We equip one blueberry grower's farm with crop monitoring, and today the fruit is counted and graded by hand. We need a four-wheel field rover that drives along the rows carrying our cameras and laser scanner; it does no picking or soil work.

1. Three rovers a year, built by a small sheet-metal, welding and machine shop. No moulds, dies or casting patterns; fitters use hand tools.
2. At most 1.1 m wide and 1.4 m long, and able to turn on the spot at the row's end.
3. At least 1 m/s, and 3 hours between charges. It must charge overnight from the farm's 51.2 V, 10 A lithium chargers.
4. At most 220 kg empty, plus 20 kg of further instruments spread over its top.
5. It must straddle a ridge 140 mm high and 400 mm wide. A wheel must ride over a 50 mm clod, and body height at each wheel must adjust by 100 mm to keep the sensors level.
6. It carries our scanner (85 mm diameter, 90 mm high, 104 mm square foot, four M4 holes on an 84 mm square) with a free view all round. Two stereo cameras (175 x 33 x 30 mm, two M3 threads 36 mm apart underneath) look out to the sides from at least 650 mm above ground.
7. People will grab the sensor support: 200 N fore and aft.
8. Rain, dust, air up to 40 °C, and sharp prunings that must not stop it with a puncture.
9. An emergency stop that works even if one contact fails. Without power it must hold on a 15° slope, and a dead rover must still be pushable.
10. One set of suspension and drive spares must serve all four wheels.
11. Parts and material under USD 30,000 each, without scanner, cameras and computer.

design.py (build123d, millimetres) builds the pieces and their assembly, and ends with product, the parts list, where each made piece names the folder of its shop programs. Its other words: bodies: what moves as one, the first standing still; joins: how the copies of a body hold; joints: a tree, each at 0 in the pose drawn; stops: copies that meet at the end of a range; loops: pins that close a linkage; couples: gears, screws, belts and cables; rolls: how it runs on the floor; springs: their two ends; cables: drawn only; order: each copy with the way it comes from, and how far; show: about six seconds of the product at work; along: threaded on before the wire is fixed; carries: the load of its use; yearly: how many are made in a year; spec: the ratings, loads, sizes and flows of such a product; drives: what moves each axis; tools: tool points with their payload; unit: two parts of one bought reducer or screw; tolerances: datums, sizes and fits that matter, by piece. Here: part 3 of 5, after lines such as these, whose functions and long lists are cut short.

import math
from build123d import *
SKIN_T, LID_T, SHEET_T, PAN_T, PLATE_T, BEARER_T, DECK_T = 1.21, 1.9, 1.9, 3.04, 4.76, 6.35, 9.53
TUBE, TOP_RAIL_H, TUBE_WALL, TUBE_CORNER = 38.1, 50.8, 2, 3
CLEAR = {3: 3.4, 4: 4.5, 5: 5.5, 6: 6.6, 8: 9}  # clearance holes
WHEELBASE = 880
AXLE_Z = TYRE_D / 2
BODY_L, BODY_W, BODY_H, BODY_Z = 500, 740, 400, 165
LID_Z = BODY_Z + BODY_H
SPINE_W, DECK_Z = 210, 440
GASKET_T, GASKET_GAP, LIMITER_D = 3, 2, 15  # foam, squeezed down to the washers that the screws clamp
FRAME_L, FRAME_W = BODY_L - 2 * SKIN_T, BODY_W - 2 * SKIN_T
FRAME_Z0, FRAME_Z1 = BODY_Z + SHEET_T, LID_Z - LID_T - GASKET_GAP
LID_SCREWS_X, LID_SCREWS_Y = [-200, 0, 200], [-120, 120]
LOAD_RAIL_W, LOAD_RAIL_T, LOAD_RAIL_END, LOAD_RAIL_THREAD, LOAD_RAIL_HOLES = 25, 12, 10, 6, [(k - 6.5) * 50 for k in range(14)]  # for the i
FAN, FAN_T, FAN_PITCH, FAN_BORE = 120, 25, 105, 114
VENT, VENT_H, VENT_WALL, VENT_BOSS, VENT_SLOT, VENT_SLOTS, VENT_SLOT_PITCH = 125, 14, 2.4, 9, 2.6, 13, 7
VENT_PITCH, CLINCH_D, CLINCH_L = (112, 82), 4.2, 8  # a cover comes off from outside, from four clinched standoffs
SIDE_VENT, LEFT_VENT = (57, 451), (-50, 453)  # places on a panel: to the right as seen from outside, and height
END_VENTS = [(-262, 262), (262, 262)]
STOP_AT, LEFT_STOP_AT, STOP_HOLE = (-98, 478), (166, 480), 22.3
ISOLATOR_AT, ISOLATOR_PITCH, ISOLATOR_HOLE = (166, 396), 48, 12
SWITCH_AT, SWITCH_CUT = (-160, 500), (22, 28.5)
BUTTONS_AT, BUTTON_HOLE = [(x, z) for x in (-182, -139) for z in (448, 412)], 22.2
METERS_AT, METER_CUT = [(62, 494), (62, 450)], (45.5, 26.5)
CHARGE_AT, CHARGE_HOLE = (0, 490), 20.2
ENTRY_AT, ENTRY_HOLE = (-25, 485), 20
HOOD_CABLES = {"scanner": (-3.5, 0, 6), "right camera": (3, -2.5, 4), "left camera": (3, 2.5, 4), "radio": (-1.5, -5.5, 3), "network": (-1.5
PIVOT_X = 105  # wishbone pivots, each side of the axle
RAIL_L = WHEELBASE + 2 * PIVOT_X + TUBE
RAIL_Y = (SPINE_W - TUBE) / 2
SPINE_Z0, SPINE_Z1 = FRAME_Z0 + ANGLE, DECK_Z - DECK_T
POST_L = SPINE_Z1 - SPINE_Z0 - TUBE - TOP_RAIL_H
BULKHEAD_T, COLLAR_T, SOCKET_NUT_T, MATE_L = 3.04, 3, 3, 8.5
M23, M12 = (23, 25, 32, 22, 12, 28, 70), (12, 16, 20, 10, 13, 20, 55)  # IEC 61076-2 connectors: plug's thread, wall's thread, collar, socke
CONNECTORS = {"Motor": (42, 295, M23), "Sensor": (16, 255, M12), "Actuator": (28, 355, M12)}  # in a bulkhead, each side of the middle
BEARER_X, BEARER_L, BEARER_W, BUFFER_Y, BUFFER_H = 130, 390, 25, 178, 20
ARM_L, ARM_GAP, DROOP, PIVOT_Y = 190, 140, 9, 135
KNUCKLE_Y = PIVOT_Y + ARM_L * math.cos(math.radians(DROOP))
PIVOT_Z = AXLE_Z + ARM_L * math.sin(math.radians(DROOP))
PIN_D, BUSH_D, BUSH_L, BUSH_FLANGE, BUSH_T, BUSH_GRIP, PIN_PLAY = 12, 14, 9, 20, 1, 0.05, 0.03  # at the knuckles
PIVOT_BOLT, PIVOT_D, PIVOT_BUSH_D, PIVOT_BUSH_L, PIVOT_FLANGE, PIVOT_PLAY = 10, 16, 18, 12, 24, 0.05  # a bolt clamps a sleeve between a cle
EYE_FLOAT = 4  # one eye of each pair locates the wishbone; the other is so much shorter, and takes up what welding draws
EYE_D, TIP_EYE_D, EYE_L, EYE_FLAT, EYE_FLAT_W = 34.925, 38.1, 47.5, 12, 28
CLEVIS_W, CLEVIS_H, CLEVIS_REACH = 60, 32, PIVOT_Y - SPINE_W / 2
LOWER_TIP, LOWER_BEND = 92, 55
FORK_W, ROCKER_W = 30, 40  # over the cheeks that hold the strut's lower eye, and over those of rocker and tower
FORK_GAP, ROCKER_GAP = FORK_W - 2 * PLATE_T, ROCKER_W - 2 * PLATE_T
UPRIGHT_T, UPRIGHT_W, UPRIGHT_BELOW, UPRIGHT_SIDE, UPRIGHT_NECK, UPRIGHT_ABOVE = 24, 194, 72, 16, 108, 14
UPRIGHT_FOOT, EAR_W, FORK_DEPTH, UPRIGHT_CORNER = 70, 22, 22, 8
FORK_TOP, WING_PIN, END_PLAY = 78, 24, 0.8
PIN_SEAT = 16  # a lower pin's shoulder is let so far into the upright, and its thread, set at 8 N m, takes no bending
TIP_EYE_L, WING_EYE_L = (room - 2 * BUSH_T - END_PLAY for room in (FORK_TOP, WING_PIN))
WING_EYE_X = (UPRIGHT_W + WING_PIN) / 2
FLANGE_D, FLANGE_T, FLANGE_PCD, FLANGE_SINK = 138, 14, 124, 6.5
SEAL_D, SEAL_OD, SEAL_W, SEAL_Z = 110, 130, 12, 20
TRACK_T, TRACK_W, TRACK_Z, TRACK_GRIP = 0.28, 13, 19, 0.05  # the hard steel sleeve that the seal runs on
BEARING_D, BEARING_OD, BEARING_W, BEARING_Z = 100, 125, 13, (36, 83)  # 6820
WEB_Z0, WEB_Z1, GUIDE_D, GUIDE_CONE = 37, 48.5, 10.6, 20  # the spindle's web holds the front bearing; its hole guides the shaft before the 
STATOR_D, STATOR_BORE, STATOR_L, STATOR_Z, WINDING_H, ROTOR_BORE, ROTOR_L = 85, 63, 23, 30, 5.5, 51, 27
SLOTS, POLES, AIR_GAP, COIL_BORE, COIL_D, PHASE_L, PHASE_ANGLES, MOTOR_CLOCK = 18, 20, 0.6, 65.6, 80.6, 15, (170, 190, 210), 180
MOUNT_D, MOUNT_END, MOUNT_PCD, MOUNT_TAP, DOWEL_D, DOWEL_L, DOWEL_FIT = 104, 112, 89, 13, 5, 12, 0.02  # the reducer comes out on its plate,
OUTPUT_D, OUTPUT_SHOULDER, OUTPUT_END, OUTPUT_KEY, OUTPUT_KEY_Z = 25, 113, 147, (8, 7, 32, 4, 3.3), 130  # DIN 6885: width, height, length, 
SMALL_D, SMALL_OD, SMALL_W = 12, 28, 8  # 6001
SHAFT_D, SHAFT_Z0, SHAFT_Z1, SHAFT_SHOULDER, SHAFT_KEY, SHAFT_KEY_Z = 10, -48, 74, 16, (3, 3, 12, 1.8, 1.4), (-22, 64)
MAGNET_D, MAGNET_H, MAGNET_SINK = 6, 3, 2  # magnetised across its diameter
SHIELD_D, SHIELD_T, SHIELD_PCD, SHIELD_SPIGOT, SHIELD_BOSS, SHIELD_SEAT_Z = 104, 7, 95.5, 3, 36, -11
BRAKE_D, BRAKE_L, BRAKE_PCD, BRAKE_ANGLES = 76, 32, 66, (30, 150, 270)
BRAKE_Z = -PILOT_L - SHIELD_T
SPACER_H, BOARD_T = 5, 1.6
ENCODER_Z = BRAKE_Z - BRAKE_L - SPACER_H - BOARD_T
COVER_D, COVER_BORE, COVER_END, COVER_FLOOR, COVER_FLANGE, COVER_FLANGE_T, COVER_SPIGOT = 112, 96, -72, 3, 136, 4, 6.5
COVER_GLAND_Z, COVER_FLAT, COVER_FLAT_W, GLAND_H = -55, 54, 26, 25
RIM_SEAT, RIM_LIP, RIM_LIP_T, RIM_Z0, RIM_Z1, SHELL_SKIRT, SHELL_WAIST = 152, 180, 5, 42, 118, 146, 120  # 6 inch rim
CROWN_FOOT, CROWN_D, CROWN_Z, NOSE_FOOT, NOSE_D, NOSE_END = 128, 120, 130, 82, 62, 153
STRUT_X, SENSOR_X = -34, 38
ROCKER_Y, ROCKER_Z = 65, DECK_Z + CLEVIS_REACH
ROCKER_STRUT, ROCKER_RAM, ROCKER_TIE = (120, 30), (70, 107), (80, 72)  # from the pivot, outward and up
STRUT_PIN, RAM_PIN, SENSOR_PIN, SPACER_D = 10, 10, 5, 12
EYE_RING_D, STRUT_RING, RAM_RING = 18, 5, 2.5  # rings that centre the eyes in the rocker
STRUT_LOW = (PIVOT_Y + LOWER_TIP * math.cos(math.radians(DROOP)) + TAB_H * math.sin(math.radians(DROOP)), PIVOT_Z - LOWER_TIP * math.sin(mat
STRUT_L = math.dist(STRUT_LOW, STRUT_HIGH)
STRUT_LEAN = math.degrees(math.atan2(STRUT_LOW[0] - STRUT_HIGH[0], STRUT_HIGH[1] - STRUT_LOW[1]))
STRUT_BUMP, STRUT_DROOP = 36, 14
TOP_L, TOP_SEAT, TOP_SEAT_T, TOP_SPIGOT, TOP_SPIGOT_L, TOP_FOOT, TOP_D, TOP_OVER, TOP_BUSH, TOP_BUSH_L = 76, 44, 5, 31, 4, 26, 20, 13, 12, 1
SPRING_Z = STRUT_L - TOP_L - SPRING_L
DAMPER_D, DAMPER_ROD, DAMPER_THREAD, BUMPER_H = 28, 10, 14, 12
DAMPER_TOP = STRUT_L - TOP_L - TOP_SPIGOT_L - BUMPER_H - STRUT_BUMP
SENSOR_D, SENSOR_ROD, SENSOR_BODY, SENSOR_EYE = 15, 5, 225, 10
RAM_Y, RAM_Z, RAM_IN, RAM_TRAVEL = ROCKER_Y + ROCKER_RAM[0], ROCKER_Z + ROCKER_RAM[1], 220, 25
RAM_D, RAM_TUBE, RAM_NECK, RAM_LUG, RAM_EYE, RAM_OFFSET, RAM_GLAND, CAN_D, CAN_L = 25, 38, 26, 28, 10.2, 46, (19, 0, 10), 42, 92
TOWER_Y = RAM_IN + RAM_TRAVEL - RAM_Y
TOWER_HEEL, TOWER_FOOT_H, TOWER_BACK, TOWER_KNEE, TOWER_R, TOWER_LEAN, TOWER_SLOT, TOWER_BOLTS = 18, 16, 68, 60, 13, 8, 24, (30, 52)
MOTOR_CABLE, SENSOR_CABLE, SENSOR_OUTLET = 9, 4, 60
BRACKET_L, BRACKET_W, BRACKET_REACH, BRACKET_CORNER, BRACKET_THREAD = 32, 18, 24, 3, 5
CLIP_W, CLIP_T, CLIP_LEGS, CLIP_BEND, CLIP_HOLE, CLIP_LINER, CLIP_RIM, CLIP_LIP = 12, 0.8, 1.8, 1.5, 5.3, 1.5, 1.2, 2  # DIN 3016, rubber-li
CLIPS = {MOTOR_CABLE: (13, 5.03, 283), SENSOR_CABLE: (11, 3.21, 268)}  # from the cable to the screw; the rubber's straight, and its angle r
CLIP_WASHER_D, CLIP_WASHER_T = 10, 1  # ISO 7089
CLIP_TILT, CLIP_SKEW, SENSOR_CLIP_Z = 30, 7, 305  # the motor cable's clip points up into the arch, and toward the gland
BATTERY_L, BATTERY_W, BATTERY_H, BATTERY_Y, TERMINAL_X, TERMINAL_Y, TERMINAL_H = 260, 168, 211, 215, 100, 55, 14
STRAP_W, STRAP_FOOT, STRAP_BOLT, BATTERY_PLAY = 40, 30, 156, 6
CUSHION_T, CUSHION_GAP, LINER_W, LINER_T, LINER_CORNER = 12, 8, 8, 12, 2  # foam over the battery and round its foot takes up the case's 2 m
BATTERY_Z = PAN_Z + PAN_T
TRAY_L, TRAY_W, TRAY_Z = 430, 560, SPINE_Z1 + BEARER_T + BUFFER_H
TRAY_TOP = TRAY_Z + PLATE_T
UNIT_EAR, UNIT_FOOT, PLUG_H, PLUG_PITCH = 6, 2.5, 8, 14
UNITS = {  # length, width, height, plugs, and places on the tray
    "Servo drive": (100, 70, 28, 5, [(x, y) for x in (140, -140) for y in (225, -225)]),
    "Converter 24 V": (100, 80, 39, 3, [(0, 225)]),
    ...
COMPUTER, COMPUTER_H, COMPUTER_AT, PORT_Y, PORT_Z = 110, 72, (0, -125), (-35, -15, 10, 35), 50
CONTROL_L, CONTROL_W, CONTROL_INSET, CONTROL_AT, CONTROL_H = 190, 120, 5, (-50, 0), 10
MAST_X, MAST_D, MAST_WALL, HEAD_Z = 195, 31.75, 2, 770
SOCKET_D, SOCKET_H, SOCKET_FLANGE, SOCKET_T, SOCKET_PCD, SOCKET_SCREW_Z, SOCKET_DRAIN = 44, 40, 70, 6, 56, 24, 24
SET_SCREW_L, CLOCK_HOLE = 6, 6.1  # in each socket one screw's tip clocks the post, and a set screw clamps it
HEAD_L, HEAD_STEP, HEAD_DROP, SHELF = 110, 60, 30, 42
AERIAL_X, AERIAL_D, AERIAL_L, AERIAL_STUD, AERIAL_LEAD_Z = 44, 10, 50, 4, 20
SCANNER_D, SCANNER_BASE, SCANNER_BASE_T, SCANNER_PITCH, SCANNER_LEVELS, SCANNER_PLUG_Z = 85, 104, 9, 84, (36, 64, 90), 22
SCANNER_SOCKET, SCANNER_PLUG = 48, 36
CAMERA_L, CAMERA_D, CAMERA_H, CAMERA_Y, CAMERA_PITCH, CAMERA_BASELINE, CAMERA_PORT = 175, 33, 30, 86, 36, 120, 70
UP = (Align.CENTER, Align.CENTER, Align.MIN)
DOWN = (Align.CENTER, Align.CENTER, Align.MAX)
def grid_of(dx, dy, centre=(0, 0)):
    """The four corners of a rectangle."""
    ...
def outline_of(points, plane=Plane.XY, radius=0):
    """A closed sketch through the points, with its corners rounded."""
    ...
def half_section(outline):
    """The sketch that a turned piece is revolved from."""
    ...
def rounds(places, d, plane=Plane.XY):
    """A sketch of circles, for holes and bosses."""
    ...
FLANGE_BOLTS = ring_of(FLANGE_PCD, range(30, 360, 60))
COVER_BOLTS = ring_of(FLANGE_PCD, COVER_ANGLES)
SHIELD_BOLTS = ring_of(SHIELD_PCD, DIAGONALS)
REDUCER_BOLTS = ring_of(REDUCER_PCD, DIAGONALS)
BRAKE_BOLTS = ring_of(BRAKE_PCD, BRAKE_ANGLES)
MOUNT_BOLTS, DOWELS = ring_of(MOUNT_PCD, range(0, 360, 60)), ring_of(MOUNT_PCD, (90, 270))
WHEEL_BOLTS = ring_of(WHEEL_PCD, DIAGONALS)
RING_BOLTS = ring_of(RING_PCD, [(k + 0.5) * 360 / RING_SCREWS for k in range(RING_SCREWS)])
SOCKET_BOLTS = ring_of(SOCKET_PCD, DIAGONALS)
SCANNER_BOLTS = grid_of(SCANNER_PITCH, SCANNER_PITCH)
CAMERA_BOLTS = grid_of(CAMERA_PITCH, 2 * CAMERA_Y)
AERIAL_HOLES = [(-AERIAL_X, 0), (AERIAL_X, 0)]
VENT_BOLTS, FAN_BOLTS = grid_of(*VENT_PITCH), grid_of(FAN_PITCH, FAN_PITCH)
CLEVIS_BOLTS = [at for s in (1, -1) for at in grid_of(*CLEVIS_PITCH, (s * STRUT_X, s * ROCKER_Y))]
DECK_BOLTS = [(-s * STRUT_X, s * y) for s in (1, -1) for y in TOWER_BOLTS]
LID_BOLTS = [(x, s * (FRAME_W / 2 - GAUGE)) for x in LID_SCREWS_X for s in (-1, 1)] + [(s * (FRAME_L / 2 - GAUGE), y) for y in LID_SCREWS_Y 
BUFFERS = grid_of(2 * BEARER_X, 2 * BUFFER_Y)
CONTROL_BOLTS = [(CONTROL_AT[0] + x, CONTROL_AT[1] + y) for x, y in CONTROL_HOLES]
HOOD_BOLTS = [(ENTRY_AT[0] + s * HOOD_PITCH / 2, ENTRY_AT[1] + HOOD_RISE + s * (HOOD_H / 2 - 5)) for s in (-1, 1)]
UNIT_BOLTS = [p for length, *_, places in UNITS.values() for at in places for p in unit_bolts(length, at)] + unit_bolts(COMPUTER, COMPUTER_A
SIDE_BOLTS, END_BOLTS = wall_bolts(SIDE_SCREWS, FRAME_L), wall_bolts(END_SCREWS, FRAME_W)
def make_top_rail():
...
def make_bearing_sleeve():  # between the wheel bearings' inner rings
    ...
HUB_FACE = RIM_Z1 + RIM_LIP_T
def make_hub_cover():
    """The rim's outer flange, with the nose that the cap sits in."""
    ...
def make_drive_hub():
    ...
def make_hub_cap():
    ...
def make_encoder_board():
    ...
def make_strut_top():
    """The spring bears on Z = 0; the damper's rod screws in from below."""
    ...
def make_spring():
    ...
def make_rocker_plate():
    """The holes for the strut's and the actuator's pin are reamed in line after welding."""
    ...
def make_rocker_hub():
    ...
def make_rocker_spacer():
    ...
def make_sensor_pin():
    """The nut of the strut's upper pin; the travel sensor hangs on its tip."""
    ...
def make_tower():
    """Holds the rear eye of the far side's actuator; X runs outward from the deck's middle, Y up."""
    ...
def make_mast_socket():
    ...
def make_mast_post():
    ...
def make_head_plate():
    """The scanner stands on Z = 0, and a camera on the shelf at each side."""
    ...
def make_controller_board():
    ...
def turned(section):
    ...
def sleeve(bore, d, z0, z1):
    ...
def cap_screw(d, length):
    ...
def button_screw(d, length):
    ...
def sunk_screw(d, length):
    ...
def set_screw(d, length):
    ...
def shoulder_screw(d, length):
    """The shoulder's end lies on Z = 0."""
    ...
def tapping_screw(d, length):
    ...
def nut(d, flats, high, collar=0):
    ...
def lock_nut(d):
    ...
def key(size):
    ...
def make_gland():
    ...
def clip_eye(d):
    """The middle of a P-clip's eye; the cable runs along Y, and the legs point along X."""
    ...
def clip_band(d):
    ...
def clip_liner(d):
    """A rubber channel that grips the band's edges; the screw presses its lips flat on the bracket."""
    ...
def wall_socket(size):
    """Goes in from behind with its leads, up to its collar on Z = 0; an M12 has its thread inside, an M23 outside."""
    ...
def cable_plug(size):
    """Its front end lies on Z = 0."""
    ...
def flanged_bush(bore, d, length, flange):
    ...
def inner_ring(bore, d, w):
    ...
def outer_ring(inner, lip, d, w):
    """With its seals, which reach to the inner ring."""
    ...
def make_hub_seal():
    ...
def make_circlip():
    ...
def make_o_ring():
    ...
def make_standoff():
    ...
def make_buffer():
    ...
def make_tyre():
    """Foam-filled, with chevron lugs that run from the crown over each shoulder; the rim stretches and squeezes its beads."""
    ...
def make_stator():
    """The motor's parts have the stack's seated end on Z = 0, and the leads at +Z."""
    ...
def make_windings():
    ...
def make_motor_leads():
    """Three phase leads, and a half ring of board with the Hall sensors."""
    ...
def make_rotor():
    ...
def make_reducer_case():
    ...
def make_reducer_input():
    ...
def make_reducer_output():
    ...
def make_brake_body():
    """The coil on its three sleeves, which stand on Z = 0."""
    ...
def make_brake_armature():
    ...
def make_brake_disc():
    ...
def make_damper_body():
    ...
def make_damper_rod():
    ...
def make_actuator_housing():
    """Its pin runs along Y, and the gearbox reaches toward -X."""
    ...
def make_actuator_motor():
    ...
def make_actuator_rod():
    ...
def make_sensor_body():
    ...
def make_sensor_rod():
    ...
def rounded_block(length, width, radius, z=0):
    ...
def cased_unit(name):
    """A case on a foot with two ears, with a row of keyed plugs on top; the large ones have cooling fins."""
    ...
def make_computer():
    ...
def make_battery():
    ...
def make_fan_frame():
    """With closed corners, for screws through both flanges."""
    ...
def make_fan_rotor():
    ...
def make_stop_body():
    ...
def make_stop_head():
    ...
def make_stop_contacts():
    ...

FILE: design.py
def make_isolator_plate():
    with BuildPart() as plate:
        extrude(rounded_block(64, 64, 3), 6)
        Cylinder(5, 6, align=UP, mode=Mode.SUBTRACT)
        with Locations(*[(x, y, 6) for x, y in grid_of(ISOLATOR_PITCH, ISOLATOR_PITCH)]):
            CounterBoreHole(CLEAR[4] / 2, 4, 2.5, 6)
    return plate.part


def make_isolator_knob():
    with BuildPart() as knob:
        revolve(half_section([(0, -7), (8, -7), (8, 6), (58, 6), (58, 14, 2), (0, 14)]), Axis.Z)
        extrude(rounded_block(12, 52, 5, 14), 18)
    return knob.part


def make_isolator_body():
    with BuildPart() as body:
        extrude(rounded_block(58, 58, 4), -50)
        extrude(rounds([(0, 0)], 8.1), -6, mode=Mode.SUBTRACT)
        extrude(rounds(grid_of(ISOLATOR_PITCH, ISOLATOR_PITCH), 4), -12, mode=Mode.SUBTRACT)
    return body.part


def snap_in(rim, cut, depth):
    """A bezel with a recess, on a body whose barbs catch behind the panel."""
    with BuildPart() as device:
        extrude(rounded_block(*rim, 1), 2.2)
        extrude(rounded_block(cut[0] - 4, cut[1] - 5, 0.5, 2.2), -1, mode=Mode.SUBTRACT)
        Box(cut[0] - 0.3, cut[1] - 0.3, depth, align=DOWN)
        extrude(outline_of([(s * (cut[0] / 2 + out), z) for s, out, z in ((1, 0.5, -SKIN_T), (1, -0.2, -10), (-1, -0.2, -10), (-1, 0.5, -SKIN_T))], Plane.XZ), 4, both=True)
    return device.part


def make_switch_rocker():
    with BuildPart() as rocker:
        extrude(outline_of([(-11.5, 1.2), (11.5, 1.2), (11.5, 6), (0, 3), (-11.5, 2.6)], Plane.YZ), 8.8, both=True)
    return rocker.part


def make_button():
    return turned([(0, -30), (19, -30), (19, -16), (22, -16), (22, 0), (25, 0), (25, 2.2, 0.8), (18, 2.2), (18, 1.5), (17, 1.5), (17, 2.5), (0, 2.5)])


def make_charge_socket():
    return turned([(0, -16), (20, -16), (20, 0), (24, 0), (24, 2), (20, 2), (20, 10), (16, 10), (16, 1), (0, 1)])


def make_grommet():
    """Slit, so that cables with plugs can be laid in; it grips each in a hole of its own."""
    with BuildPart() as grommet:
        revolve(half_section([(0, 2), (26, 2, 0.6), (26, 0), (ENTRY_HOLE, 0), (ENTRY_HOLE, -1.5), (26, -1.5), (26, -3.5, 0.6), (0, -3.5)]), Axis.Z)
        for x, y, d in HOOD_CABLES.values():
            extrude(rounds([(x, y)], d), 5, both=True, mode=Mode.SUBTRACT)
    return grommet.part


def finned(z0, z1):
    """A finned round part of the scanner."""
    with BuildPart(mode=Mode.PRIVATE) as part:
        revolve(half_section([(0, z0), (SCANNER_D, z0), (SCANNER_D, z1, 1.5), (0, z1)]), Axis.Z)
        with Locations((0, 0, z0 + 4)):
            with PolarLocations(SCANNER_D / 2, 24, 7.5):
                Box(7, 4, z1 - z0, align=UP, mode=Mode.SUBTRACT)
    return part.part


def make_scanner_base():
    with BuildPart() as base:
        extrude(rounded_block(SCANNER_BASE, SCANNER_BASE, 16), SCANNER_BASE_T)
        chamfer(base.edges().group_by(Axis.Z)[-1], 2)
        extrude(rounds(SCANNER_BOLTS, CLEAR[4]), SCANNER_BASE_T, mode=Mode.SUBTRACT)
        add(finned(SCANNER_BASE_T, SCANNER_LEVELS[0]))
        extrude(rounds([(0, SCANNER_PLUG_Z)], 16, Plane.YZ), -SCANNER_SOCKET)
    return base.part


def make_scanner_window():
    return turned([(0, SCANNER_LEVELS[0]), (SCANNER_D - 3, SCANNER_LEVELS[0]), (SCANNER_D - 3, SCANNER_LEVELS[1]), (0, SCANNER_LEVELS[1])])


def make_scanner_plug():
    return turned([(0, 0), (15, 0), (15, 0.6 * SCANNER_PLUG), (9, SCANNER_PLUG), (0, SCANNER_PLUG)])


def make_scanner_cap():
    with BuildPart() as cap:
        add(finned(*SCANNER_LEVELS[1:]))
    return cap.part


def make_aerial():
    return turned([(0, -AERIAL_STUD), (4, -AERIAL_STUD, 0.4), (4, 0), (AERIAL_D, 0), (AERIAL_D, AERIAL_L / 2), (AERIAL_D - 2, AERIAL_L, 1.5), (0, AERIAL_L)])


def make_camera():
    """It stands on Z = 0 and looks toward -Y."""
    with BuildPart() as camera:
        with BuildSketch(Plane.XZ):
            with Locations((0, CAMERA_H / 2)):
                RectangleRounded(CAMERA_L, CAMERA_H, 12)
        extrude(amount=CAMERA_D / 2, both=True)
        chamfer(camera.edges().group_by(Axis.Y)[0], 1.5)
        extrude(rounds([(s * CAMERA_BASELINE / 2, CAMERA_H / 2) for s in (-1, 1)], 20, Plane.XZ.offset(CAMERA_D / 2)), -2, mode=Mode.SUBTRACT)
        extrude(rounds([(s * CAMERA_PITCH / 2, 0) for s in (-1, 1)], 3), 7, mode=Mode.SUBTRACT)
    return camera.part


# ---------------------------------------------------------------- Where the pieces sit
SIDES = (1, -1)
HERE = Location()
OVER = Rot(180, 0, 0)


def spots(places, z, plane=HERE, turn=HERE):
    return [plane * Pos(x, y, z) * turn for x, y in places]


def along_x(x, y, z, way=1):
    """A place whose Z points along X, or against it."""
    return Location((x, y, z), (0, 90 * way, 0))


def across(x, y, z, way=1):
    """A place for a plate that stands across the rover, its Y up and its Z along X."""
    return Plane((x, y, z), (0, way, 0), (way, 0, 0)).location


def outward(x, y, z):
    """A place whose Z points along Y, its Y up."""
    return Plane((x, y, z), (-1, 0, 0), (0, 1, 0)).location


def bushes(link, eyes):
    return [link * along_x(x + s * length / 2, y, 0, s) for x, y, length in eyes for s in SIDES]


def key_place(size, shaft, z):
    return HUB * keyseat_plane(size, shaft, z).location


# The four corners are alike; those on the right are turned half round
CORNERS = {f"{end} {side}": Location((s * WHEELBASE / 2, 0, 0), (0, 0, turn)) for end, s in (("front", 1), ("rear", -1)) for side, turn in (("left", 0), ("right", 180))}
LOWER, UPPER = (Location((0, PIVOT_Y, z), (-DROOP, 0, 0)) for z in (PIVOT_Z, PIVOT_Z + ARM_GAP))
HUB = outward(0, KNUCKLE_Y + UPRIGHT_T / 2, AXLE_Z)
ROCKER = Pos(STRUT_X, ROCKER_Y, ROCKER_Z)
STRUT, SENSOR = (Location((x, *STRUT_LOW), (STRUT_LEAN, 0, 0)) for x in (STRUT_X, SENSOR_X))
ACTUATOR = outward(STRUT_X, -TOWER_Y, RAM_Z) * Rot(0, 0, 90)
MOTOR = HUB * Pos(0, 0, STATOR_Z) * OVER * Rot(0, 0, MOTOR_CLOCK)
BRAKE = HUB * Pos(0, 0, BRAKE_Z) * OVER
PIVOTS = [(s, z) for z in (PIVOT_Z, PIVOT_Z + ARM_GAP) for s in SIDES]
INNER_EYES = [(PIVOT_X, 0, EYE_L), (-PIVOT_X, 0, EYE_L - EYE_FLOAT)]
WING_EYES = [(WING_EYE_X, ARM_L, WING_EYE_L), (-WING_EYE_X, ARM_L, WING_EYE_L - EYE_FLOAT)]
SMALL_BEARINGS = [HUB * Pos(0, 0, z) for z in (SHIELD_SEAT_Z, WEB_Z0)]
WHEEL_BEARINGS = [HUB * Pos(0, 0, z) for z in BEARING_Z]
MOTOR_BRACKET_Z = CONNECTORS["Motor"][1] + (RAIL_Y - CONNECTORS["Motor"][0]) * math.tan(math.radians(CLIP_TILT)) + clip_eye(MOTOR_CABLE)[2] / math.cos(math.radians(CLIP_TILT))  # the cable runs straight on to its plug's axis
MOTOR_BRACKET, SENSOR_BRACKET = Location((TUBE / 2 + BRACKET_REACH, RAIL_Y, MOTOR_BRACKET_Z), (CLIP_TILT, 0, 0)) * OVER, outward(PIVOT_X - TUBE / 2 - BRACKET_REACH, RAIL_Y, SENSOR_CLIP_Z)
MOTOR_CLIP, SENSOR_CLIP = MOTOR_BRACKET * Rot(0, 0, -CLIP_SKEW) * Pos(-CLIPS[MOTOR_CABLE][0], 0), SENSOR_BRACKET * Pos(-CLIPS[SENSOR_CABLE][0], 0)

CORNER_LINKS = {
    "frame": {
        "Post": [along_x(x, RAIL_Y, SPINE_Z0 + TUBE + POST_L / 2) for x in (PIVOT_X, -PIVOT_X, 0)],
        "Clip bracket": [MOTOR_BRACKET, SENSOR_BRACKET],
        "Large P-clip": [MOTOR_CLIP], "Large P-clip liner": [MOTOR_CLIP], "Small P-clip": [SENSOR_CLIP], "Small P-clip liner": [SENSOR_CLIP],
        "Clip washer": [bracket * Pos(0, 0, CLIP_LEGS) for bracket in (MOTOR_BRACKET, SENSOR_BRACKET)],
        "Clip screw, thread lock": [bracket * Pos(0, 0, CLIP_LEGS + CLIP_WASHER_T) for bracket in (MOTOR_BRACKET, SENSOR_BRACKET)],
        "Arm clevis": [outward(s * PIVOT_X, SPINE_W / 2, z) for s, z in PIVOTS],
        "Pivot sleeve": [*(along_x(s * PIVOT_X, PIVOT_Y, z) for s, z in PIVOTS), ROCKER * along_x(0, 0, 0)],
        "Pivot pin": [along_x(s * (PIVOT_X + CLEVIS_W / 2), PIVOT_Y, z, s) for s, z in PIVOTS],
        "Pivot nut": [along_x(s * (PIVOT_X - CLEVIS_W / 2), PIVOT_Y, z, -s) for s, z in PIVOTS],
        "Rocker clevis": [Pos(STRUT_X, ROCKER_Y, DECK_Z)],
        "Clevis screw": spots(CLEVIS_BOLTS[:4], DECK_Z + PLATE_T),
        "Rocker pin": [ROCKER * along_x(CLEVIS_W / 2, 0, 0)],
        "Rocker nut": [ROCKER * along_x(-CLEVIS_W / 2, 0, 0, -1)],
        "Tower": [across(STRUT_X, 0, DECK_Z, -1)],
        "Tower screw": spots(DECK_BOLTS[2:], DECK_Z + TOWER_FOOT_H),
        "Actuator pin": [along_x(STRUT_X + ROCKER_W / 2, -TOWER_Y, RAM_Z, -1)],
        "Actuator nut": [along_x(STRUT_X + ROCKER_W / 2, -TOWER_Y, RAM_Z)],
    },
    "lower arm": {
        "Lower loop": [LOWER],
        "Arm eye": [LOWER * along_x(PIVOT_X, 0, 0)], "Free arm eye": [LOWER * along_x(-PIVOT_X, 0, 0)],
        "Wing": [LOWER, LOWER * Rot(0, 180, 0)],
        "Wing eye": [LOWER * along_x(WING_EYE_X, ARM_L, 0)], "Free wing eye": [LOWER * along_x(-WING_EYE_X, ARM_L, 0)],
        "Strut tab": [LOWER * across(STRUT_X + x, LOWER_TIP, 0) for x in (-FORK_W / 2, FORK_GAP / 2)],
        "Sensor tab": [LOWER * across(SENSOR_X - SENSOR_EYE / 2 - DECK_T, LOWER_TIP, 0)],
        "Pivot bush": bushes(LOWER, INNER_EYES),
        "Bush": bushes(LOWER, WING_EYES),
        "Strut pin": [STRUT * along_x(FORK_W / 2, 0, 0, -1)],
        "Strut nut": [STRUT * along_x(FORK_W / 2, 0, 0)],
        "Sensor screw": [SENSOR * along_x(-SENSOR_EYE / 2, 0, 0)],
    },
    "upper arm": {
        "Upper loop": [UPPER],
        "Arm eye": [UPPER * along_x(PIVOT_X, 0, 0)], "Free arm eye": [UPPER * along_x(-PIVOT_X, 0, 0)],
        "Tip eye": [UPPER * along_x(0, ARM_L, 0)],
        "Pivot bush": bushes(UPPER, INNER_EYES),
        "Bush": bushes(UPPER, [(0, ARM_L, TIP_EYE_L)]),
    },
    "upright": {
        **{name: [HUB] for name in ("Upright", "Spindle", "Seal track", "Reducer case", "Reducer plate", "End shield", "Motor cover", "Bearing sleeve")},
        "Stator": [MOTOR], "Windings": [MOTOR], "Motor leads": [MOTOR],
        "Upper knuckle pin": [HUB * along_x(-FORK_TOP / 2, ARM_GAP, -UPRIGHT_T / 2)],
        "Lower knuckle pin": [HUB * along_x(s * (UPRIGHT_W / 2 - PIN_SEAT), 0, -UPRIGHT_T / 2, s) for s in SIDES],
        "Spindle screw": spots(FLANGE_BOLTS, FLANGE_SINK - UPRIGHT_T, HUB, OVER),
        "Reducer screw": spots(REDUCER_BOLTS, MOUNT_END, HUB),
        "Plate screw": spots(MOUNT_BOLTS, MOUNT_END, HUB),
        "Plate dowel": spots(DOWELS, DOWEL_Z, HUB),
        "Shaft bearing outer ring": SMALL_BEARINGS,
        "Shield screw": spots(SHIELD_BOLTS, BRAKE_Z, HUB, OVER),
        "Brake body": [BRAKE], "Brake armature": [BRAKE],
        "Encoder spacer": spots(BRAKE_BOLTS, BRAKE_Z - BRAKE_L, HUB, OVER),
        "Encoder board": [HUB * Pos(0, 0, ENCODER_Z)],
        "Brake screw": spots(BRAKE_BOLTS, ENCODER_Z, HUB, OVER),
        "Pilot ring": [HUB * Pos(0, 0, z) for z in RING_Z],
        "Cover screw": spots(COVER_BOLTS, -UPRIGHT_T - COVER_FLANGE_T, HUB, OVER),
        "Motor gland": [HUB * outward(0, COVER_FLAT, COVER_GLAND_Z)],
        "Wheel bearing inner ring": WHEEL_BEARINGS,
        "Circlip": [HUB * Pos(0, 0, CIRCLIP_Z)],
    },
    "rotor": {
        "Rotor shaft": [HUB], "Reducer input": [HUB], "Rotor": [MOTOR],
        "Shaft bearing inner ring": SMALL_BEARINGS,
        "Shaft key": [key_place(SHAFT_KEY, SHAFT_D, z) for z in SHAFT_KEY_Z],
        "Brake disc": [BRAKE * Rot(0, 0, 180)],
        "Magnet": [HUB * Pos(0, 0, SHAFT_Z0 + MAGNET_SINK) * OVER],
    },
    "wheel": {
        **{name: [HUB] for name in ("Hub shell", "Hub cover", "Drive hub", "Hub cap", "Reducer output")},
        "Wheel bearing outer ring": WHEEL_BEARINGS,
        "Hub seal": [HUB * Pos(0, 0, SEAL_Z)],
        "Output key": [key_place(OUTPUT_KEY, OUTPUT_D, OUTPUT_KEY_Z)],
        "Tyre": [HUB * Pos(0, 0, (RIM_Z0 + RIM_Z1) / 2)],
        "Wheel bolt": spots(WHEEL_BOLTS, CROWN_Z, HUB),
        "Rim screw": spots(RING_BOLTS, HUB_FACE, HUB),
    },

    "rocker": {
        "Rocker hub": [ROCKER * along_x(0, 0, 0)],
        "Rocker plate": [ROCKER * across(x, 0, 0) for x in (-ROCKER_W / 2, ROCKER_GAP / 2)],
        "Rocker spacer": [ROCKER * along_x(0, *ROCKER_TIE)],
        "Tie screw": [ROCKER * along_x(-ROCKER_W / 2, *ROCKER_TIE, -1)],
        "Tie nut": [ROCKER * along_x(ROCKER_W / 2, *ROCKER_TIE)],
        "Pivot bush": bushes(ROCKER, [(0, 0, EYE_L)]),
        "Strut ring": [ROCKER * along_x(s * ROCKER_GAP / 2, *ROCKER_STRUT, -s) for s in SIDES],
        "Rod ring": [ROCKER * along_x(s * ROCKER_GAP / 2, *ROCKER_RAM, -s) for s in SIDES],
        "Upper strut pin": [ROCKER * along_x(ROCKER_W / 2, *ROCKER_STRUT, -1)],
        "Sensor pin": [ROCKER * along_x(ROCKER_W / 2, *ROCKER_STRUT)],
        "Sensor screw": [SENSOR * along_x(-SENSOR_EYE / 2, 0, STRUT_L)],
        "Actuator pin": [ROCKER * along_x(ROCKER_W / 2, *ROCKER_RAM, -1)],
        "Actuator nut": [ROCKER * along_x(ROCKER_W / 2, *ROCKER_RAM)],
    },
    "actuator": {"Actuator housing": [ACTUATOR], "Actuator motor": [ACTUATOR]},
    "ram": {"Actuator rod": [ACTUATOR * Pos(0, 0, RAM_TRAVEL)]},
    "damper": {"Damper body": [STRUT], "Spring": [STRUT * Pos(0, 0, SPRING_Z)]},
    "strut top": {
        "Damper rod": [STRUT],
        "Bump stop": [STRUT * Pos(0, 0, DAMPER_TOP + STRUT_BUMP)],
        "Strut top": [STRUT * Pos(0, 0, STRUT_L - TOP_L)],
        "Strut bush": [STRUT * along_x(-TOP_BUSH_L / 2, 0, STRUT_L)],
    },
    "sensor": {"Travel sensor body": [SENSOR]},
    "sensor rod": {"Travel sensor rod": [SENSOR]},
}

HALF_TURNS = [Rot(0, 0, 0), Rot(0, 0, 180)]
FRONT, REAR = (turn * across(FRAME_L / 2, 0, 0) for turn in HALF_TURNS)
LEFT, RIGHT = (turn * outward(0, FRAME_W / 2, 0) for turn in HALF_TURNS)
LEVELS = [Pos(0, 0, FRAME_Z0), Location((0, 0, FRAME_Z1), (0, 180, 0))]
BATTERIES = [turn * Pos(0, BATTERY_Y, BATTERY_Z) for turn in HALF_TURNS]
SOCKETS = [Pos(MAST_X, 0, FRAME_Z1), Pos(MAST_X, 0, HEAD_Z - PLATE_T) * OVER]
HEAD = Pos(MAST_X, 0, HEAD_Z)
FANS = [RIGHT * Pos(*SIDE_VENT, 0), LEFT * Pos(*LEFT_VENT, 0)]
INLETS = [wall * Pos(*at, 0) for wall in (FRONT, REAR) for at in END_VENTS]
VENTS = FANS + INLETS
CAMERAS = [HEAD * turn * Pos(0, -CAMERA_Y, -HEAD_DROP) for turn in HALF_TURNS]
WALL_SOCKETS = {name: [across(end * (FRAME_L / 2 - BULKHEAD_T), s * y, z, end) for end in SIDES for s in SIDES] for name, (y, z, _) in CONNECTORS.items()}
*STOPS, ISOLATOR, SWITCH, CHARGE, ENTRY = (wall * Pos(*at, SKIN_T) for wall, at in ((RIGHT, STOP_AT), (LEFT, LEFT_STOP_AT), (LEFT, ISOLATOR_AT), (LEFT, SWITCH_AT), (FRONT, CHARGE_AT), (REAR, ENTRY_AT)))
BEHIND = Pos(0, 0, -SKIN_T) * OVER  # from a wall's outside to its inside

BODY = {
    "Bottom rail": [turn * Pos(0, RAIL_Y, SPINE_Z0 + TUBE / 2) for turn in HALF_TURNS],
    "Top rail": [turn * Pos(0, RAIL_Y, SPINE_Z1 - TOP_RAIL_H / 2) for turn in HALF_TURNS],
    "Cross tube": [turn * Location((WHEELBASE / 2 + s * PIVOT_X, 0, SPINE_Z0 + TUBE / 2), (0, 0, 90)) for turn in HALF_TURNS for s in SIDES],
    "Deck": [turn * Pos(WHEELBASE / 2, 0, SPINE_Z1) for turn in HALF_TURNS],
    "Nose plate": [turn * across(RAIL_L / 2, 0, (SPINE_Z0 + SPINE_Z1) / 2) for turn in HALF_TURNS],
    "Bulkhead": [wall * Pos(0, 0, -BULKHEAD_T) for wall in (FRONT, REAR)],
    **{f"{name} socket": places for name, places in WALL_SOCKETS.items()},
    **{f"{name} socket nut": [place * Pos(0, 0, BULKHEAD_T) for place in places] for name, places in WALL_SOCKETS.items()},
    **{f"{name} plug": [place * Pos(0, 0, size[3] - MATE_L) for place in WALL_SOCKETS[name]] for name, (*_, size) in CONNECTORS.items()},
    "Tray bearer": [Pos(s * BEARER_X, 0, SPINE_Z1) for s in SIDES],
    "Long angle": [level * turn * Pos(0, -FRAME_W / 2, 0) for level in LEVELS for turn in HALF_TURNS],
    "Wide angle": [level * turn * Location((FRAME_L / 2, 0, 0), (0, 0, 90)) for level in LEVELS for turn in HALF_TURNS],
    "Corner angle": [turn * Location((FRAME_L / 2, y, (FRAME_Z0 + FRAME_Z1) / 2), (0, 0, a)) * Rot(0, -90, 0) for turn in HALF_TURNS for y, a in ((-FRAME_W / 2, 0), (FRAME_W / 2, 90))],
    "Mast bearer": [Pos(0, 0, FRAME_Z1 - BEARER_T)],
    "Battery pan": [place * Pos(0, 0, -PAN_T) for place in BATTERIES],
    "Battery stop": [place * Pos(s * STRAP_BOLT, 0, 0) for place in BATTERIES for s in SIDES],
    "Battery": BATTERIES, "Battery liner": BATTERIES,
    "Battery strap": [place * Pos(0, 0, DECK_T) for place in BATTERIES],
    "Battery cushion": [place * Pos(0, 0, BATTERY_H + CUSHION_GAP - CUSHION_T) for place in BATTERIES],
    "Strap screw": [place * Pos(s * STRAP_BOLT, 0, DECK_T + SHEET_T) for place in BATTERIES for s in SIDES],
    "Tray buffer": spots(BUFFERS, TRAY_Z - BUFFER_H),
    "Electronics tray": [Pos(0, 0, TRAY_Z)],
    "Tray screw": spots(BUFFERS, TRAY_TOP),
    **{name: spots(places, TRAY_TOP) for name, (*_, places) in UNITS.items()},
    "Computer": spots([COMPUTER_AT], TRAY_TOP),
    "Unit screw": spots(UNIT_BOLTS, TRAY_TOP + UNIT_FOOT),
    "Board standoff": spots(CONTROL_BOLTS, TRAY_TOP),
    "Controller board": spots([CONTROL_AT], TRAY_TOP + CONTROL_H),
    "Board screw": spots(CONTROL_BOLTS, TRAY_TOP + CONTROL_H + BOARD_T),
    "Floor": [Pos(0, 0, BODY_Z)],
    "Floor screw": spots(LID_BOLTS, BODY_Z, turn=OVER),
    "Right panel": [RIGHT], "Left panel": [LEFT], "Front wall": [FRONT], "Rear wall": [REAR],
    "Wall screw": [place for wall, bolts in ((RIGHT, SIDE_BOLTS), (LEFT, SIDE_BOLTS), (FRONT, END_BOLTS), (REAR, END_BOLTS)) for place in spots(bolts, SKIN_T, wall)],
    "Vent cover": [place * Pos(0, 0, SKIN_T) for place in FANS[:1] + INLETS],
    "Left vent cover": [FANS[1] * Pos(0, 0, SKIN_T)],
    "Filter pad": [place * Pos(0, 0, SKIN_T) for place in FANS[:1] + INLETS],
    "Left filter pad": [FANS[1] * Pos(0, 0, SKIN_T)],
    "Fan frame": [place * Pos(0, 0, -FAN_T) for place in FANS],
    "Fan rotor": [place * Pos(0, 0, -FAN_T) for place in FANS],
    "Fan screw": [spot for place in FANS for spot in spots(FAN_BOLTS, SKIN_T, place)],
    "Fan nut": [spot for place in FANS for spot in spots(FAN_BOLTS, -FAN_T, place, OVER)],
    "Vent standoff": [spot for place in VENTS for spot in spots(VENT_BOLTS, 0, place)],
    "Vent screw": [spot for place in VENTS for spot in spots(VENT_BOLTS, SKIN_T + VENT_H, place)],
    "Stop body": STOPS, "Stop head": STOPS, "Stop nut": [place * BEHIND for place in STOPS], "Stop contacts": STOPS,
    "Isolator plate": [ISOLATOR], "Isolator knob": [ISOLATOR], "Isolator body": [ISOLATOR * Pos(0, 0, -SKIN_T)],
    "Isolator screw": spots(grid_of(ISOLATOR_PITCH, ISOLATOR_PITCH), 3.5, ISOLATOR),
    "Switch housing": [SWITCH], "Switch rocker": [SWITCH],
    "Push button": spots(BUTTONS_AT, SKIN_T, LEFT),
    "Button nut": spots(BUTTONS_AT, 0, LEFT, OVER),
    "Meter": spots(METERS_AT, SKIN_T, LEFT),
    "Charge socket": [CHARGE], "Socket nut": [CHARGE * BEHIND],
    "Grommet": [ENTRY], "Cable hood": [ENTRY],
    "Hood screw": spots(HOOD_BOLTS, 0, REAR, OVER),
    "Lid gasket": [Pos(0, 0, FRAME_Z1)],
    "Lid spacer": spots(LID_BOLTS, FRAME_Z1),
    "Lid": [Pos(0, 0, LID_Z)],
    "Lid screw": spots(LID_BOLTS[4:], LID_Z),
    "Instrument rail": [Pos(x, 0, LID_Z) for x in LID_SCREWS_X[:2]],
    "Rail screw": spots(LID_BOLTS[:4], LID_Z + LOAD_RAIL_T),
    "Mast socket": SOCKETS,
    "Foot screw": spots(SOCKET_BOLTS, SOCKET_T, SOCKETS[0]),
    "Head screw": spots(SOCKET_BOLTS, SOCKET_T, SOCKETS[1]),
    "Mast set screw": [place * along_x(MAST_D / 2 + SET_SCREW_L, 0, SOCKET_SCREW_Z) for place in SOCKETS],
    "Clocking screw": [place * along_x(-SOCKET_D / 2, 0, SOCKET_SCREW_Z, -1) for place in SOCKETS],
    "Mast post": [Pos(MAST_X, 0, FRAME_Z1 + SOCKET_T)],
    "Head plate": [HEAD], "Scanner base": [HEAD], "Scanner window": [HEAD], "Scanner cap": [HEAD],
    "Scanner plug": [HEAD * along_x(-SCANNER_SOCKET, 0, SCANNER_PLUG_Z, -1)],
    "Scanner screw": spots(SCANNER_BOLTS, SCANNER_BASE_T, HEAD),
    "Camera": CAMERAS,
    "Aerial": spots(AERIAL_HOLES, -PLATE_T, HEAD, OVER),
    "Camera screw": spots(CAMERA_BOLTS, -HEAD_DROP - PLATE_T, HEAD, OVER),
}

LAYOUT = {name: [("", "frame", place) for place in places] for name, places in BODY.items()}  # every copy's corner, link and place
for corner, origin in CORNERS.items():
    for link, pieces in CORNER_LINKS.items():
        for name, places in pieces.items():
            LAYOUT.setdefault(name, []).extend((corner, link, origin * place) for place in places)
# The right tyres sit the other way round on their rims, so that all four treads point forward
LAYOUT["Tyre"] = [(corner, link, place * OVER if "right" in corner else place) for corner, link, place in LAYOUT["Tyre"]]


def copies(name, piece):
    return [place * piece for *_, place in LAYOUT[name]]


def named(name, corner=None, link=None):
    """The names of a piece's copies, in one corner and on one link if these are given."""
    return [f"{name}-{k}" for k, row in enumerate(LAYOUT[name], 1) if corner in (None, row[0]) and link in (None, row[1])]


# ---------------------------------------------------------------- Parts list
STANDARDS = {"ISO4762 M": cap_screw, "ISO7380 M": button_screw, "ISO10642 M": sunk_screw, "ISO4026 M": set_screw, "TAPPING ": tapping_screw, "ISO10511 M": lock_nut}
FASTENERS = {
    "Clip screw, thread lock": ("ISO7380 M", BRACKET_THREAD, 8),
    "Pivot pin": ("ISO4762 M", PIVOT_BOLT, 75), "Rocker pin": ("ISO4762 M", PIVOT_BOLT, 75),
    "Pivot nut": ("ISO10511 M", PIVOT_BOLT), "Rocker nut": ("ISO10511 M", PIVOT_BOLT), "Strut nut": ("ISO10511 M", 8), "Actuator nut": ("ISO10511 M", 8), "Tie nut": ("ISO10511 M", 6),
    "Tie screw": ("ISO4762 M", 6, 50), "Clevis screw": ("ISO7380 M", 6, 12), "Tower screw": ("ISO4762 M", 8, 25),
    "Spindle screw": ("ISO4762 M", 6, 30), "Reducer screw": ("ISO10642 M", 6, 16), "Plate screw": ("ISO10642 M", 4, 16), "Shield screw": ("ISO7380 M", 4, 16), "Brake screw": ("ISO4762 M", 4, 45), "Cover screw": ("ISO4762 M", 4, 12),
    "Wheel bolt": ("ISO7380 M", 8, 16), "Rim screw": ("ISO7380 M", 5, 30),
    "Strap screw": ("ISO7380 M", 6, 10), "Tray screw": ("ISO7380 M", 6, 10), "Unit screw": ("ISO7380 M", 4, 8), "Board screw": ("ISO7380 M", 3, 6),
    "Floor screw": ("ISO7380 M", 4, 6), "Wall screw": ("ISO7380 M", 4, 6), "Lid screw": ("ISO7380 M", 4, 8), "Rail screw": ("ISO7380 M", 4, 20), "Isolator screw": ("ISO7380 M", 4, 12),
    "Fan screw": ("ISO7380 M", 4, 35), "Fan nut": ("ISO10511 M", 4), "Vent screw": ("ISO10642 M", 3, 12), "Clocking screw": ("ISO7380 M", 6, 10), "Hood screw": ("TAPPING ", 3.9, 13),
    "Foot screw": ("ISO4762 M", 4, 16), "Head screw": ("ISO4762 M", 4, 10), "Mast set screw": ("ISO4026 M", 6, SET_SCREW_L), "Scanner screw": ("ISO4762 M", 4, 14), "Camera screw": ("ISO7380 M", 3, 10),
}


def fasteners(name):
    standard, *size = FASTENERS[name]
    return copies(name, STANDARDS[standard](*size))


if __name__ == "__main__":
    assembly = Compound(children=[
        *copies("Bottom rail", make_bottom_rail()),  # Bottom rail
        *copies("Top rail", make_top_rail()),  # Top rail
        *copies("Post", make_post()),  # Post
        *copies("Cross tube", make_cross_tube()),  # Cross tube
        *copies("Deck", make_deck()),  # Deck
        *copies("Nose plate", make_nose_plate()),  # Nose plate
        *copies("Bulkhead", make_bulkhead()),  # Bulkhead
        *copies("Tray bearer", make_tray_bearer()),  # Tray bearer
        *copies("Clip bracket", make_clip_bracket()),  # Clip bracket
        *copies("Arm clevis", make_arm_clevis()),  # Arm clevis
        *copies("Long angle", make_long_angle()),  # Long angle
        *copies("Wide angle", make_wide_angle()),  # Wide angle
        *copies("Corner angle", make_corner_angle()),  # Corner angle
        *copies("Mast bearer", make_mast_bearer()),  # Mast bearer
        *copies("Battery pan", make_battery_pan()),  # Battery pan
        *copies("Battery stop", make_battery_stop()),  # Battery stop
        *copies("Battery strap", make_battery_strap()),  # Battery strap
        *copies("Battery cushion", make_battery_cushion()),  # Battery cushion
        *copies("Battery liner", make_battery_liner()),  # Battery liner
        *copies("Electronics tray", make_electronics_tray()),  # Electronics tray
        *copies("Controller board", make_controller_board()),  # Controller board
        *copies("Floor", make_floor()),  # Floor
        *copies("Right panel", make_right_panel()),  # Right panel
        *copies("Left panel", make_left_panel()),  # Left panel
        *copies("Front wall", make_front_wall()),  # Front wall
        *copies("Rear wall", make_rear_wall()),  # Rear wall
        *copies("Vent cover", make_vent_cover()),  # Vent cover
        *copies("Left vent cover", make_vent_cover()),  # Left vent cover
        *copies("Filter pad", make_filter_pad()),  # Filter pad
        *copies("Left filter pad", make_filter_pad()),  # Left filter pad
        *copies("Cable hood", make_cable_hood()),  # Cable hood
        *copies("Lid gasket", make_lid_gasket()),  # Lid gasket
        *copies("Instrument rail", make_instrument_rail()),  # Instrument rail
        *copies("Lid", make_lid()),  # Lid
        *copies("Mast socket", make_mast_socket()),  # Mast socket
        *copies("Mast post", make_mast_post()),  # Mast post
        *copies("Head plate", make_head_plate()),  # Head plate
        *copies("Lower loop", make_lower_loop()),  # Lower loop
        *copies("Upper loop", make_upper_loop()),  # Upper loop
        *copies("Arm eye", make_arm_eye()),  # Arm eye
        *copies("Free arm eye", make_free_arm_eye()),  # Free arm eye
        *copies("Tip eye", make_tip_eye()),  # Tip eye
        *copies("Wing eye", make_wing_eye()),  # Wing eye
        *copies("Free wing eye", make_free_wing_eye()),  # Free wing eye
        *copies("Pivot sleeve", make_pivot_sleeve()),  # Pivot sleeve
        *copies("Wing", make_wing()),  # Wing
        *copies("Strut tab", make_strut_tab()),  # Strut tab
        *copies("Sensor tab", make_sensor_tab()),  # Sensor tab
        *copies("Upright", make_upright()),  # Upright
        *copies("Spindle", make_spindle()),  # Spindle
        *copies("Reducer plate", make_reducer_plate()),  # Reducer plate
        *copies("Rotor shaft", make_rotor_shaft()),  # Rotor shaft
        *copies("End shield", make_end_shield()),  # End shield
        *copies("Encoder board", make_encoder_board()),  # Encoder board
        *copies("Motor cover", make_motor_cover()),  # Motor cover
        *copies("Hub shell", make_hub_shell()),  # Hub shell
        *copies("Bearing sleeve", make_bearing_sleeve()),  # Bearing sleeve
        *copies("Hub cover", make_hub_cover()),  # Hub cover
        *copies("Drive hub", make_drive_hub()),  # Drive hub
        *copies("Hub cap", make_hub_cap()),  # Hub cap
        *copies("Rocker clevis", make_rocker_clevis()),  # Rocker clevis
        *copies("Rocker hub", make_rocker_hub()),  # Rocker hub
        *copies("Rocker plate", make_rocker_plate()),  # Rocker plate
        *copies("Rocker spacer", make_rocker_spacer()),  # Rocker spacer
        *copies("Sensor pin", make_sensor_pin()),  # Sensor pin
        *copies("Tower", make_tower()),  # Tower
        *copies("Strut top", make_strut_top()),  # Strut top
        *copies("Spring", make_spring()),  # Spring
        *copies("Tyre", make_tyre()),  # Tyre
        *copies("Stator", make_stator()),  # Stator
        *copies("Windings", make_windings()),  # Windings
        *copies("Motor leads", make_motor_leads()),  # Motor leads
        *copies("Rotor", make_rotor()),  # Rotor
        *copies("Reducer case", make_reducer_case()),  # Reducer case
        *copies("Reducer input", make_reducer_input()),  # Reducer input
        *copies("Reducer output", make_reducer_output()),  # Reducer output
        *copies("Brake body", make_brake_body()),  # Brake body
        *copies("Brake armature", make_brake_armature()),  # Brake armature
        *copies("Brake disc", make_brake_disc()),  # Brake disc
        *copies("Wheel bearing inner ring", inner_ring(BEARING_D, 108.75, BEARING_W)),  # Wheel bearing inner ring
        *copies("Wheel bearing outer ring", outer_ring(108.75, 116.25, BEARING_OD, BEARING_W)),  # Wheel bearing outer ring
        *copies("Shaft bearing inner ring", inner_ring(SMALL_D, 17.1, SMALL_W)),  # Shaft bearing inner ring
        *copies("Shaft bearing outer ring", outer_ring(17.1, 23, SMALL_OD, SMALL_W)),  # Shaft bearing outer ring
        *copies("Hub seal", make_hub_seal()),  # Hub seal
        *copies("Seal track", sleeve(SEAL_D - TRACK_GRIP, SEAL_D + 2 * TRACK_T, TRACK_Z, TRACK_Z + TRACK_W)),  # Seal track
        *copies("Plate dowel", turned([(0, 0), (DOWEL_D, 0, 0.5), (DOWEL_D, DOWEL_L, 0.5), (0, DOWEL_L)])),  # Plate dowel
        *copies("Circlip", make_circlip()),  # Circlip
        *copies("Lid spacer", sleeve(5.3, LIMITER_D, 0, GASKET_GAP)),  # Lid spacer
        *copies("Pilot ring", make_o_ring()),  # Pilot ring
        *copies("Magnet", turned([(0, 0), (MAGNET_D, 0), (MAGNET_D, MAGNET_H), (0, MAGNET_H)])),  # Magnet
        *copies("Shaft key", key(SHAFT_KEY)),  # Shaft key
        *copies("Output key", key(OUTPUT_KEY)),  # Output key
        *copies("Encoder spacer", sleeve(4.3, 8, 0, SPACER_H)),  # Encoder spacer
        *copies("Bush", flanged_bush(PIN_D, BUSH_D, BUSH_L, BUSH_FLANGE)),  # Bush
        *copies("Pivot bush", flanged_bush(PIVOT_D, PIVOT_BUSH_D, PIVOT_BUSH_L, PIVOT_FLANGE)),  # Pivot bush
        *copies("Strut ring", sleeve(RAM_EYE, EYE_RING_D, 0, STRUT_RING)),  # Strut ring
        *copies("Rod ring", sleeve(RAM_EYE, EYE_RING_D, 0, RAM_RING)),  # Rod ring
        *copies("Strut bush", sleeve(STRUT_PIN, TOP_BUSH + BUSH_GRIP, 0, TOP_BUSH_L)),  # Strut bush
        *copies("Damper body", make_damper_body()),  # Damper body
        *copies("Damper rod", make_damper_rod()),  # Damper rod
        *copies("Bump stop", sleeve(DAMPER_ROD - 0.3, 24, 0, BUMPER_H)),  # Bump stop
        *copies("Actuator housing", make_actuator_housing()),  # Actuator housing
        *copies("Actuator motor", make_actuator_motor()),  # Actuator motor
        *copies("Actuator rod", make_actuator_rod()),  # Actuator rod
        *copies("Travel sensor body", make_sensor_body()),  # Travel sensor body
        *copies("Travel sensor rod", make_sensor_rod()),  # Travel sensor rod
        *copies("Battery", make_battery()),  # Battery
        *copies("Tray buffer", make_buffer()),  # Tray buffer
        *copies("Board standoff", make_standoff()),  # Board standoff
        *copies("Vent standoff", sleeve(3, CLINCH_D, 0, CLINCH_L)),  # Vent standoff
        *copies("Servo drive", cased_unit("Servo drive")),  # Servo drive
        *copies("Converter 24 V", cased_unit("Converter 24 V")),  # Converter 24 V
        *copies("Converter 12 V", cased_unit("Converter 12 V")),  # Converter 12 V
        *copies("Converter 5 V", cased_unit("Converter 5 V")),  # Converter 5 V
        *copies("Main fuse", cased_unit("Main fuse")),  # Main fuse
        *copies("Contactor", cased_unit("Contactor")),  # Contactor
        *copies("Distribution block", cased_unit("Distribution block")),  # Distribution block
        *copies("Fuse block", cased_unit("Fuse block")),  # Fuse block
        *copies("Brake chopper", cased_unit("Brake chopper")),  # Brake chopper
        *copies("Safety relay", cased_unit("Safety relay")),  # Safety relay
        *copies("Ethernet switch", cased_unit("Ethernet switch")),  # Ethernet switch
        *copies("Scanner interface", cased_unit("Scanner interface")),  # Scanner interface
        *copies("Inertial unit", cased_unit("Inertial unit")),  # Inertial unit
        *copies("Radio receiver", cased_unit("Radio receiver")),  # Radio receiver
        *copies("Computer", make_computer()),  # Computer
        *copies("Fan frame", make_fan_frame()),  # Fan frame
        *copies("Fan rotor", make_fan_rotor()),  # Fan rotor
        *copies("Stop body", make_stop_body()),  # Stop body
        *copies("Stop head", make_stop_head()),  # Stop head
        *copies("Stop nut", sleeve(22, 29, 0, 6)),  # Stop nut
        *copies("Stop contacts", make_stop_contacts()),  # Stop contacts
        *copies("Isolator plate", make_isolator_plate()),  # Isolator plate
        *copies("Isolator knob", make_isolator_knob()),  # Isolator knob
        *copies("Isolator body", make_isolator_body()),  # Isolator body
        *copies("Switch housing", snap_in((25, 31), SWITCH_CUT, 17)),  # Switch housing
        *copies("Switch rocker", make_switch_rocker()),  # Switch rocker
        *copies("Push button", make_button()),  # Push button
        *copies("Button nut", nut(22, 25, 3)),  # Button nut
        *copies("Meter", snap_in((48, 29), METER_CUT, 20)),  # Meter
        *copies("Charge socket", make_charge_socket()),  # Charge socket
        *copies("Socket nut", nut(20, 23, 2)),  # Socket nut
        *copies("Grommet", make_grommet()),  # Grommet
        *copies("Motor gland", make_gland()),  # Motor gland
        *copies("Large P-clip", clip_band(MOTOR_CABLE)),  # Large P-clip
        *copies("Large P-clip liner", clip_liner(MOTOR_CABLE)),  # Large P-clip liner
        *copies("Small P-clip", clip_band(SENSOR_CABLE)),  # Small P-clip
        *copies("Small P-clip liner", clip_liner(SENSOR_CABLE)),  # Small P-clip liner
        *copies("Clip washer", sleeve(CLIP_HOLE, CLIP_WASHER_D, 0, CLIP_WASHER_T)),  # Clip washer
        *copies("Motor socket", wall_socket(M23)),  # Motor socket
        *copies("Motor socket nut", nut(M23[1], 30, SOCKET_NUT_T)),  # Motor socket nut
        *copies("Motor plug", cable_plug(M23)),  # Motor plug
        *copies("Sensor socket", wall_socket(M12)),  # Sensor socket
        *copies("Sensor socket nut", nut(M12[1], 19, SOCKET_NUT_T)),  # Sensor socket nut
        *copies("Sensor plug", cable_plug(M12)),  # Sensor plug
        *copies("Actuator socket", wall_socket(M12)),  # Actuator socket
        *copies("Actuator socket nut", nut(M12[1], 19, SOCKET_NUT_T)),  # Actuator socket nut
        *copies("Actuator plug", cable_plug(M12)),  # Actuator plug
        *copies("Scanner base", make_scanner_base()),  # Scanner base
        *copies("Scanner window", make_scanner_window()),  # Scanner window
        *copies("Scanner cap", make_scanner_cap()),  # Scanner cap
        *copies("Scanner plug", make_scanner_plug()),  # Scanner plug
        *copies("Camera", make_camera()),  # Camera
        *copies("Aerial", make_aerial()),  # Aerial
        *copies("Upper knuckle pin", shoulder_screw(PIN_D, FORK_TOP + EAR_W)),  # Upper knuckle pin
        *copies("Lower knuckle pin", shoulder_screw(PIN_D, WING_PIN + PIN_SEAT)),  # Lower knuckle pin
        *copies("Strut pin", shoulder_screw(STRUT_PIN, FORK_W)),  # Strut pin
        *copies("Upper strut pin", shoulder_screw(STRUT_PIN, ROCKER_W)),  # Upper strut pin
        *copies("Actuator pin", shoulder_screw(RAM_PIN, ROCKER_W)),  # Actuator pin
        *copies("Sensor screw", shoulder_screw(SENSOR_PIN, SENSOR_EYE)),  # Sensor screw
        *fasteners("Pivot pin"),  # Pivot pin
        *fasteners("Rocker pin"),  # Rocker pin
        *fasteners("Pivot nut"),  # Pivot nut
        *fasteners("Rocker nut"),  # Rocker nut
        *fasteners("Strut nut"),  # Strut nut
        *fasteners("Actuator nut"),  # Actuator nut
        *fasteners("Tie nut"),  # Tie nut
        *fasteners("Tie screw"),  # Tie screw
        *fasteners("Clevis screw"),  # Clevis screw
        *fasteners("Tower screw"),  # Tower screw
        *fasteners("Clip screw, thread lock"),  # Clip screw, thread lock
        *fasteners("Spindle screw"),  # Spindle screw
        *fasteners("Reducer screw"),  # Reducer screw
        *fasteners("Plate screw"),  # Plate screw
        *fasteners("Shield screw"),  # Shield screw
        *fasteners("Brake screw"),  # Brake screw
        *fasteners("Cover screw"),  # Cover screw
        *fasteners("Wheel bolt"),  # Wheel bolt
        *fasteners("Rim screw"),  # Rim screw
        *fasteners("Strap screw"),  # Strap screw
        *fasteners("Tray screw"),  # Tray screw
        *fasteners("Unit screw"),  # Unit screw
        *fasteners("Board screw"),  # Board screw
        *fasteners("Floor screw"),  # Floor screw
        *fasteners("Wall screw"),  # Wall screw
        *fasteners("Lid screw"),  # Lid screw
        *fasteners("Rail screw"),  # Rail screw
        *fasteners("Fan screw"),  # Fan screw
        *fasteners("Fan nut"),  # Fan nut
        *fasteners("Vent screw"),  # Vent screw
        *fasteners("Hood screw"),  # Hood screw
        *fasteners("Isolator screw"),  # Isolator screw
        *fasteners("Foot screw"),  # Foot screw
        *fasteners("Head screw"),  # Head screw
        *fasteners("Mast set screw"),  # Mast set screw
        *fasteners("Clocking screw"),  # Clocking screw
        *fasteners("Scanner screw"),  # Scanner screw
        *fasteners("Camera screw"),  # Camera screw
    ])

STEEL, ALLOY, SHEET_ALLOY = "mild steel S235", "aluminium 6061-T6", "aluminium 5052-H32"
WHITE, BLACK = "white paint", "#1a1a1a anodised"
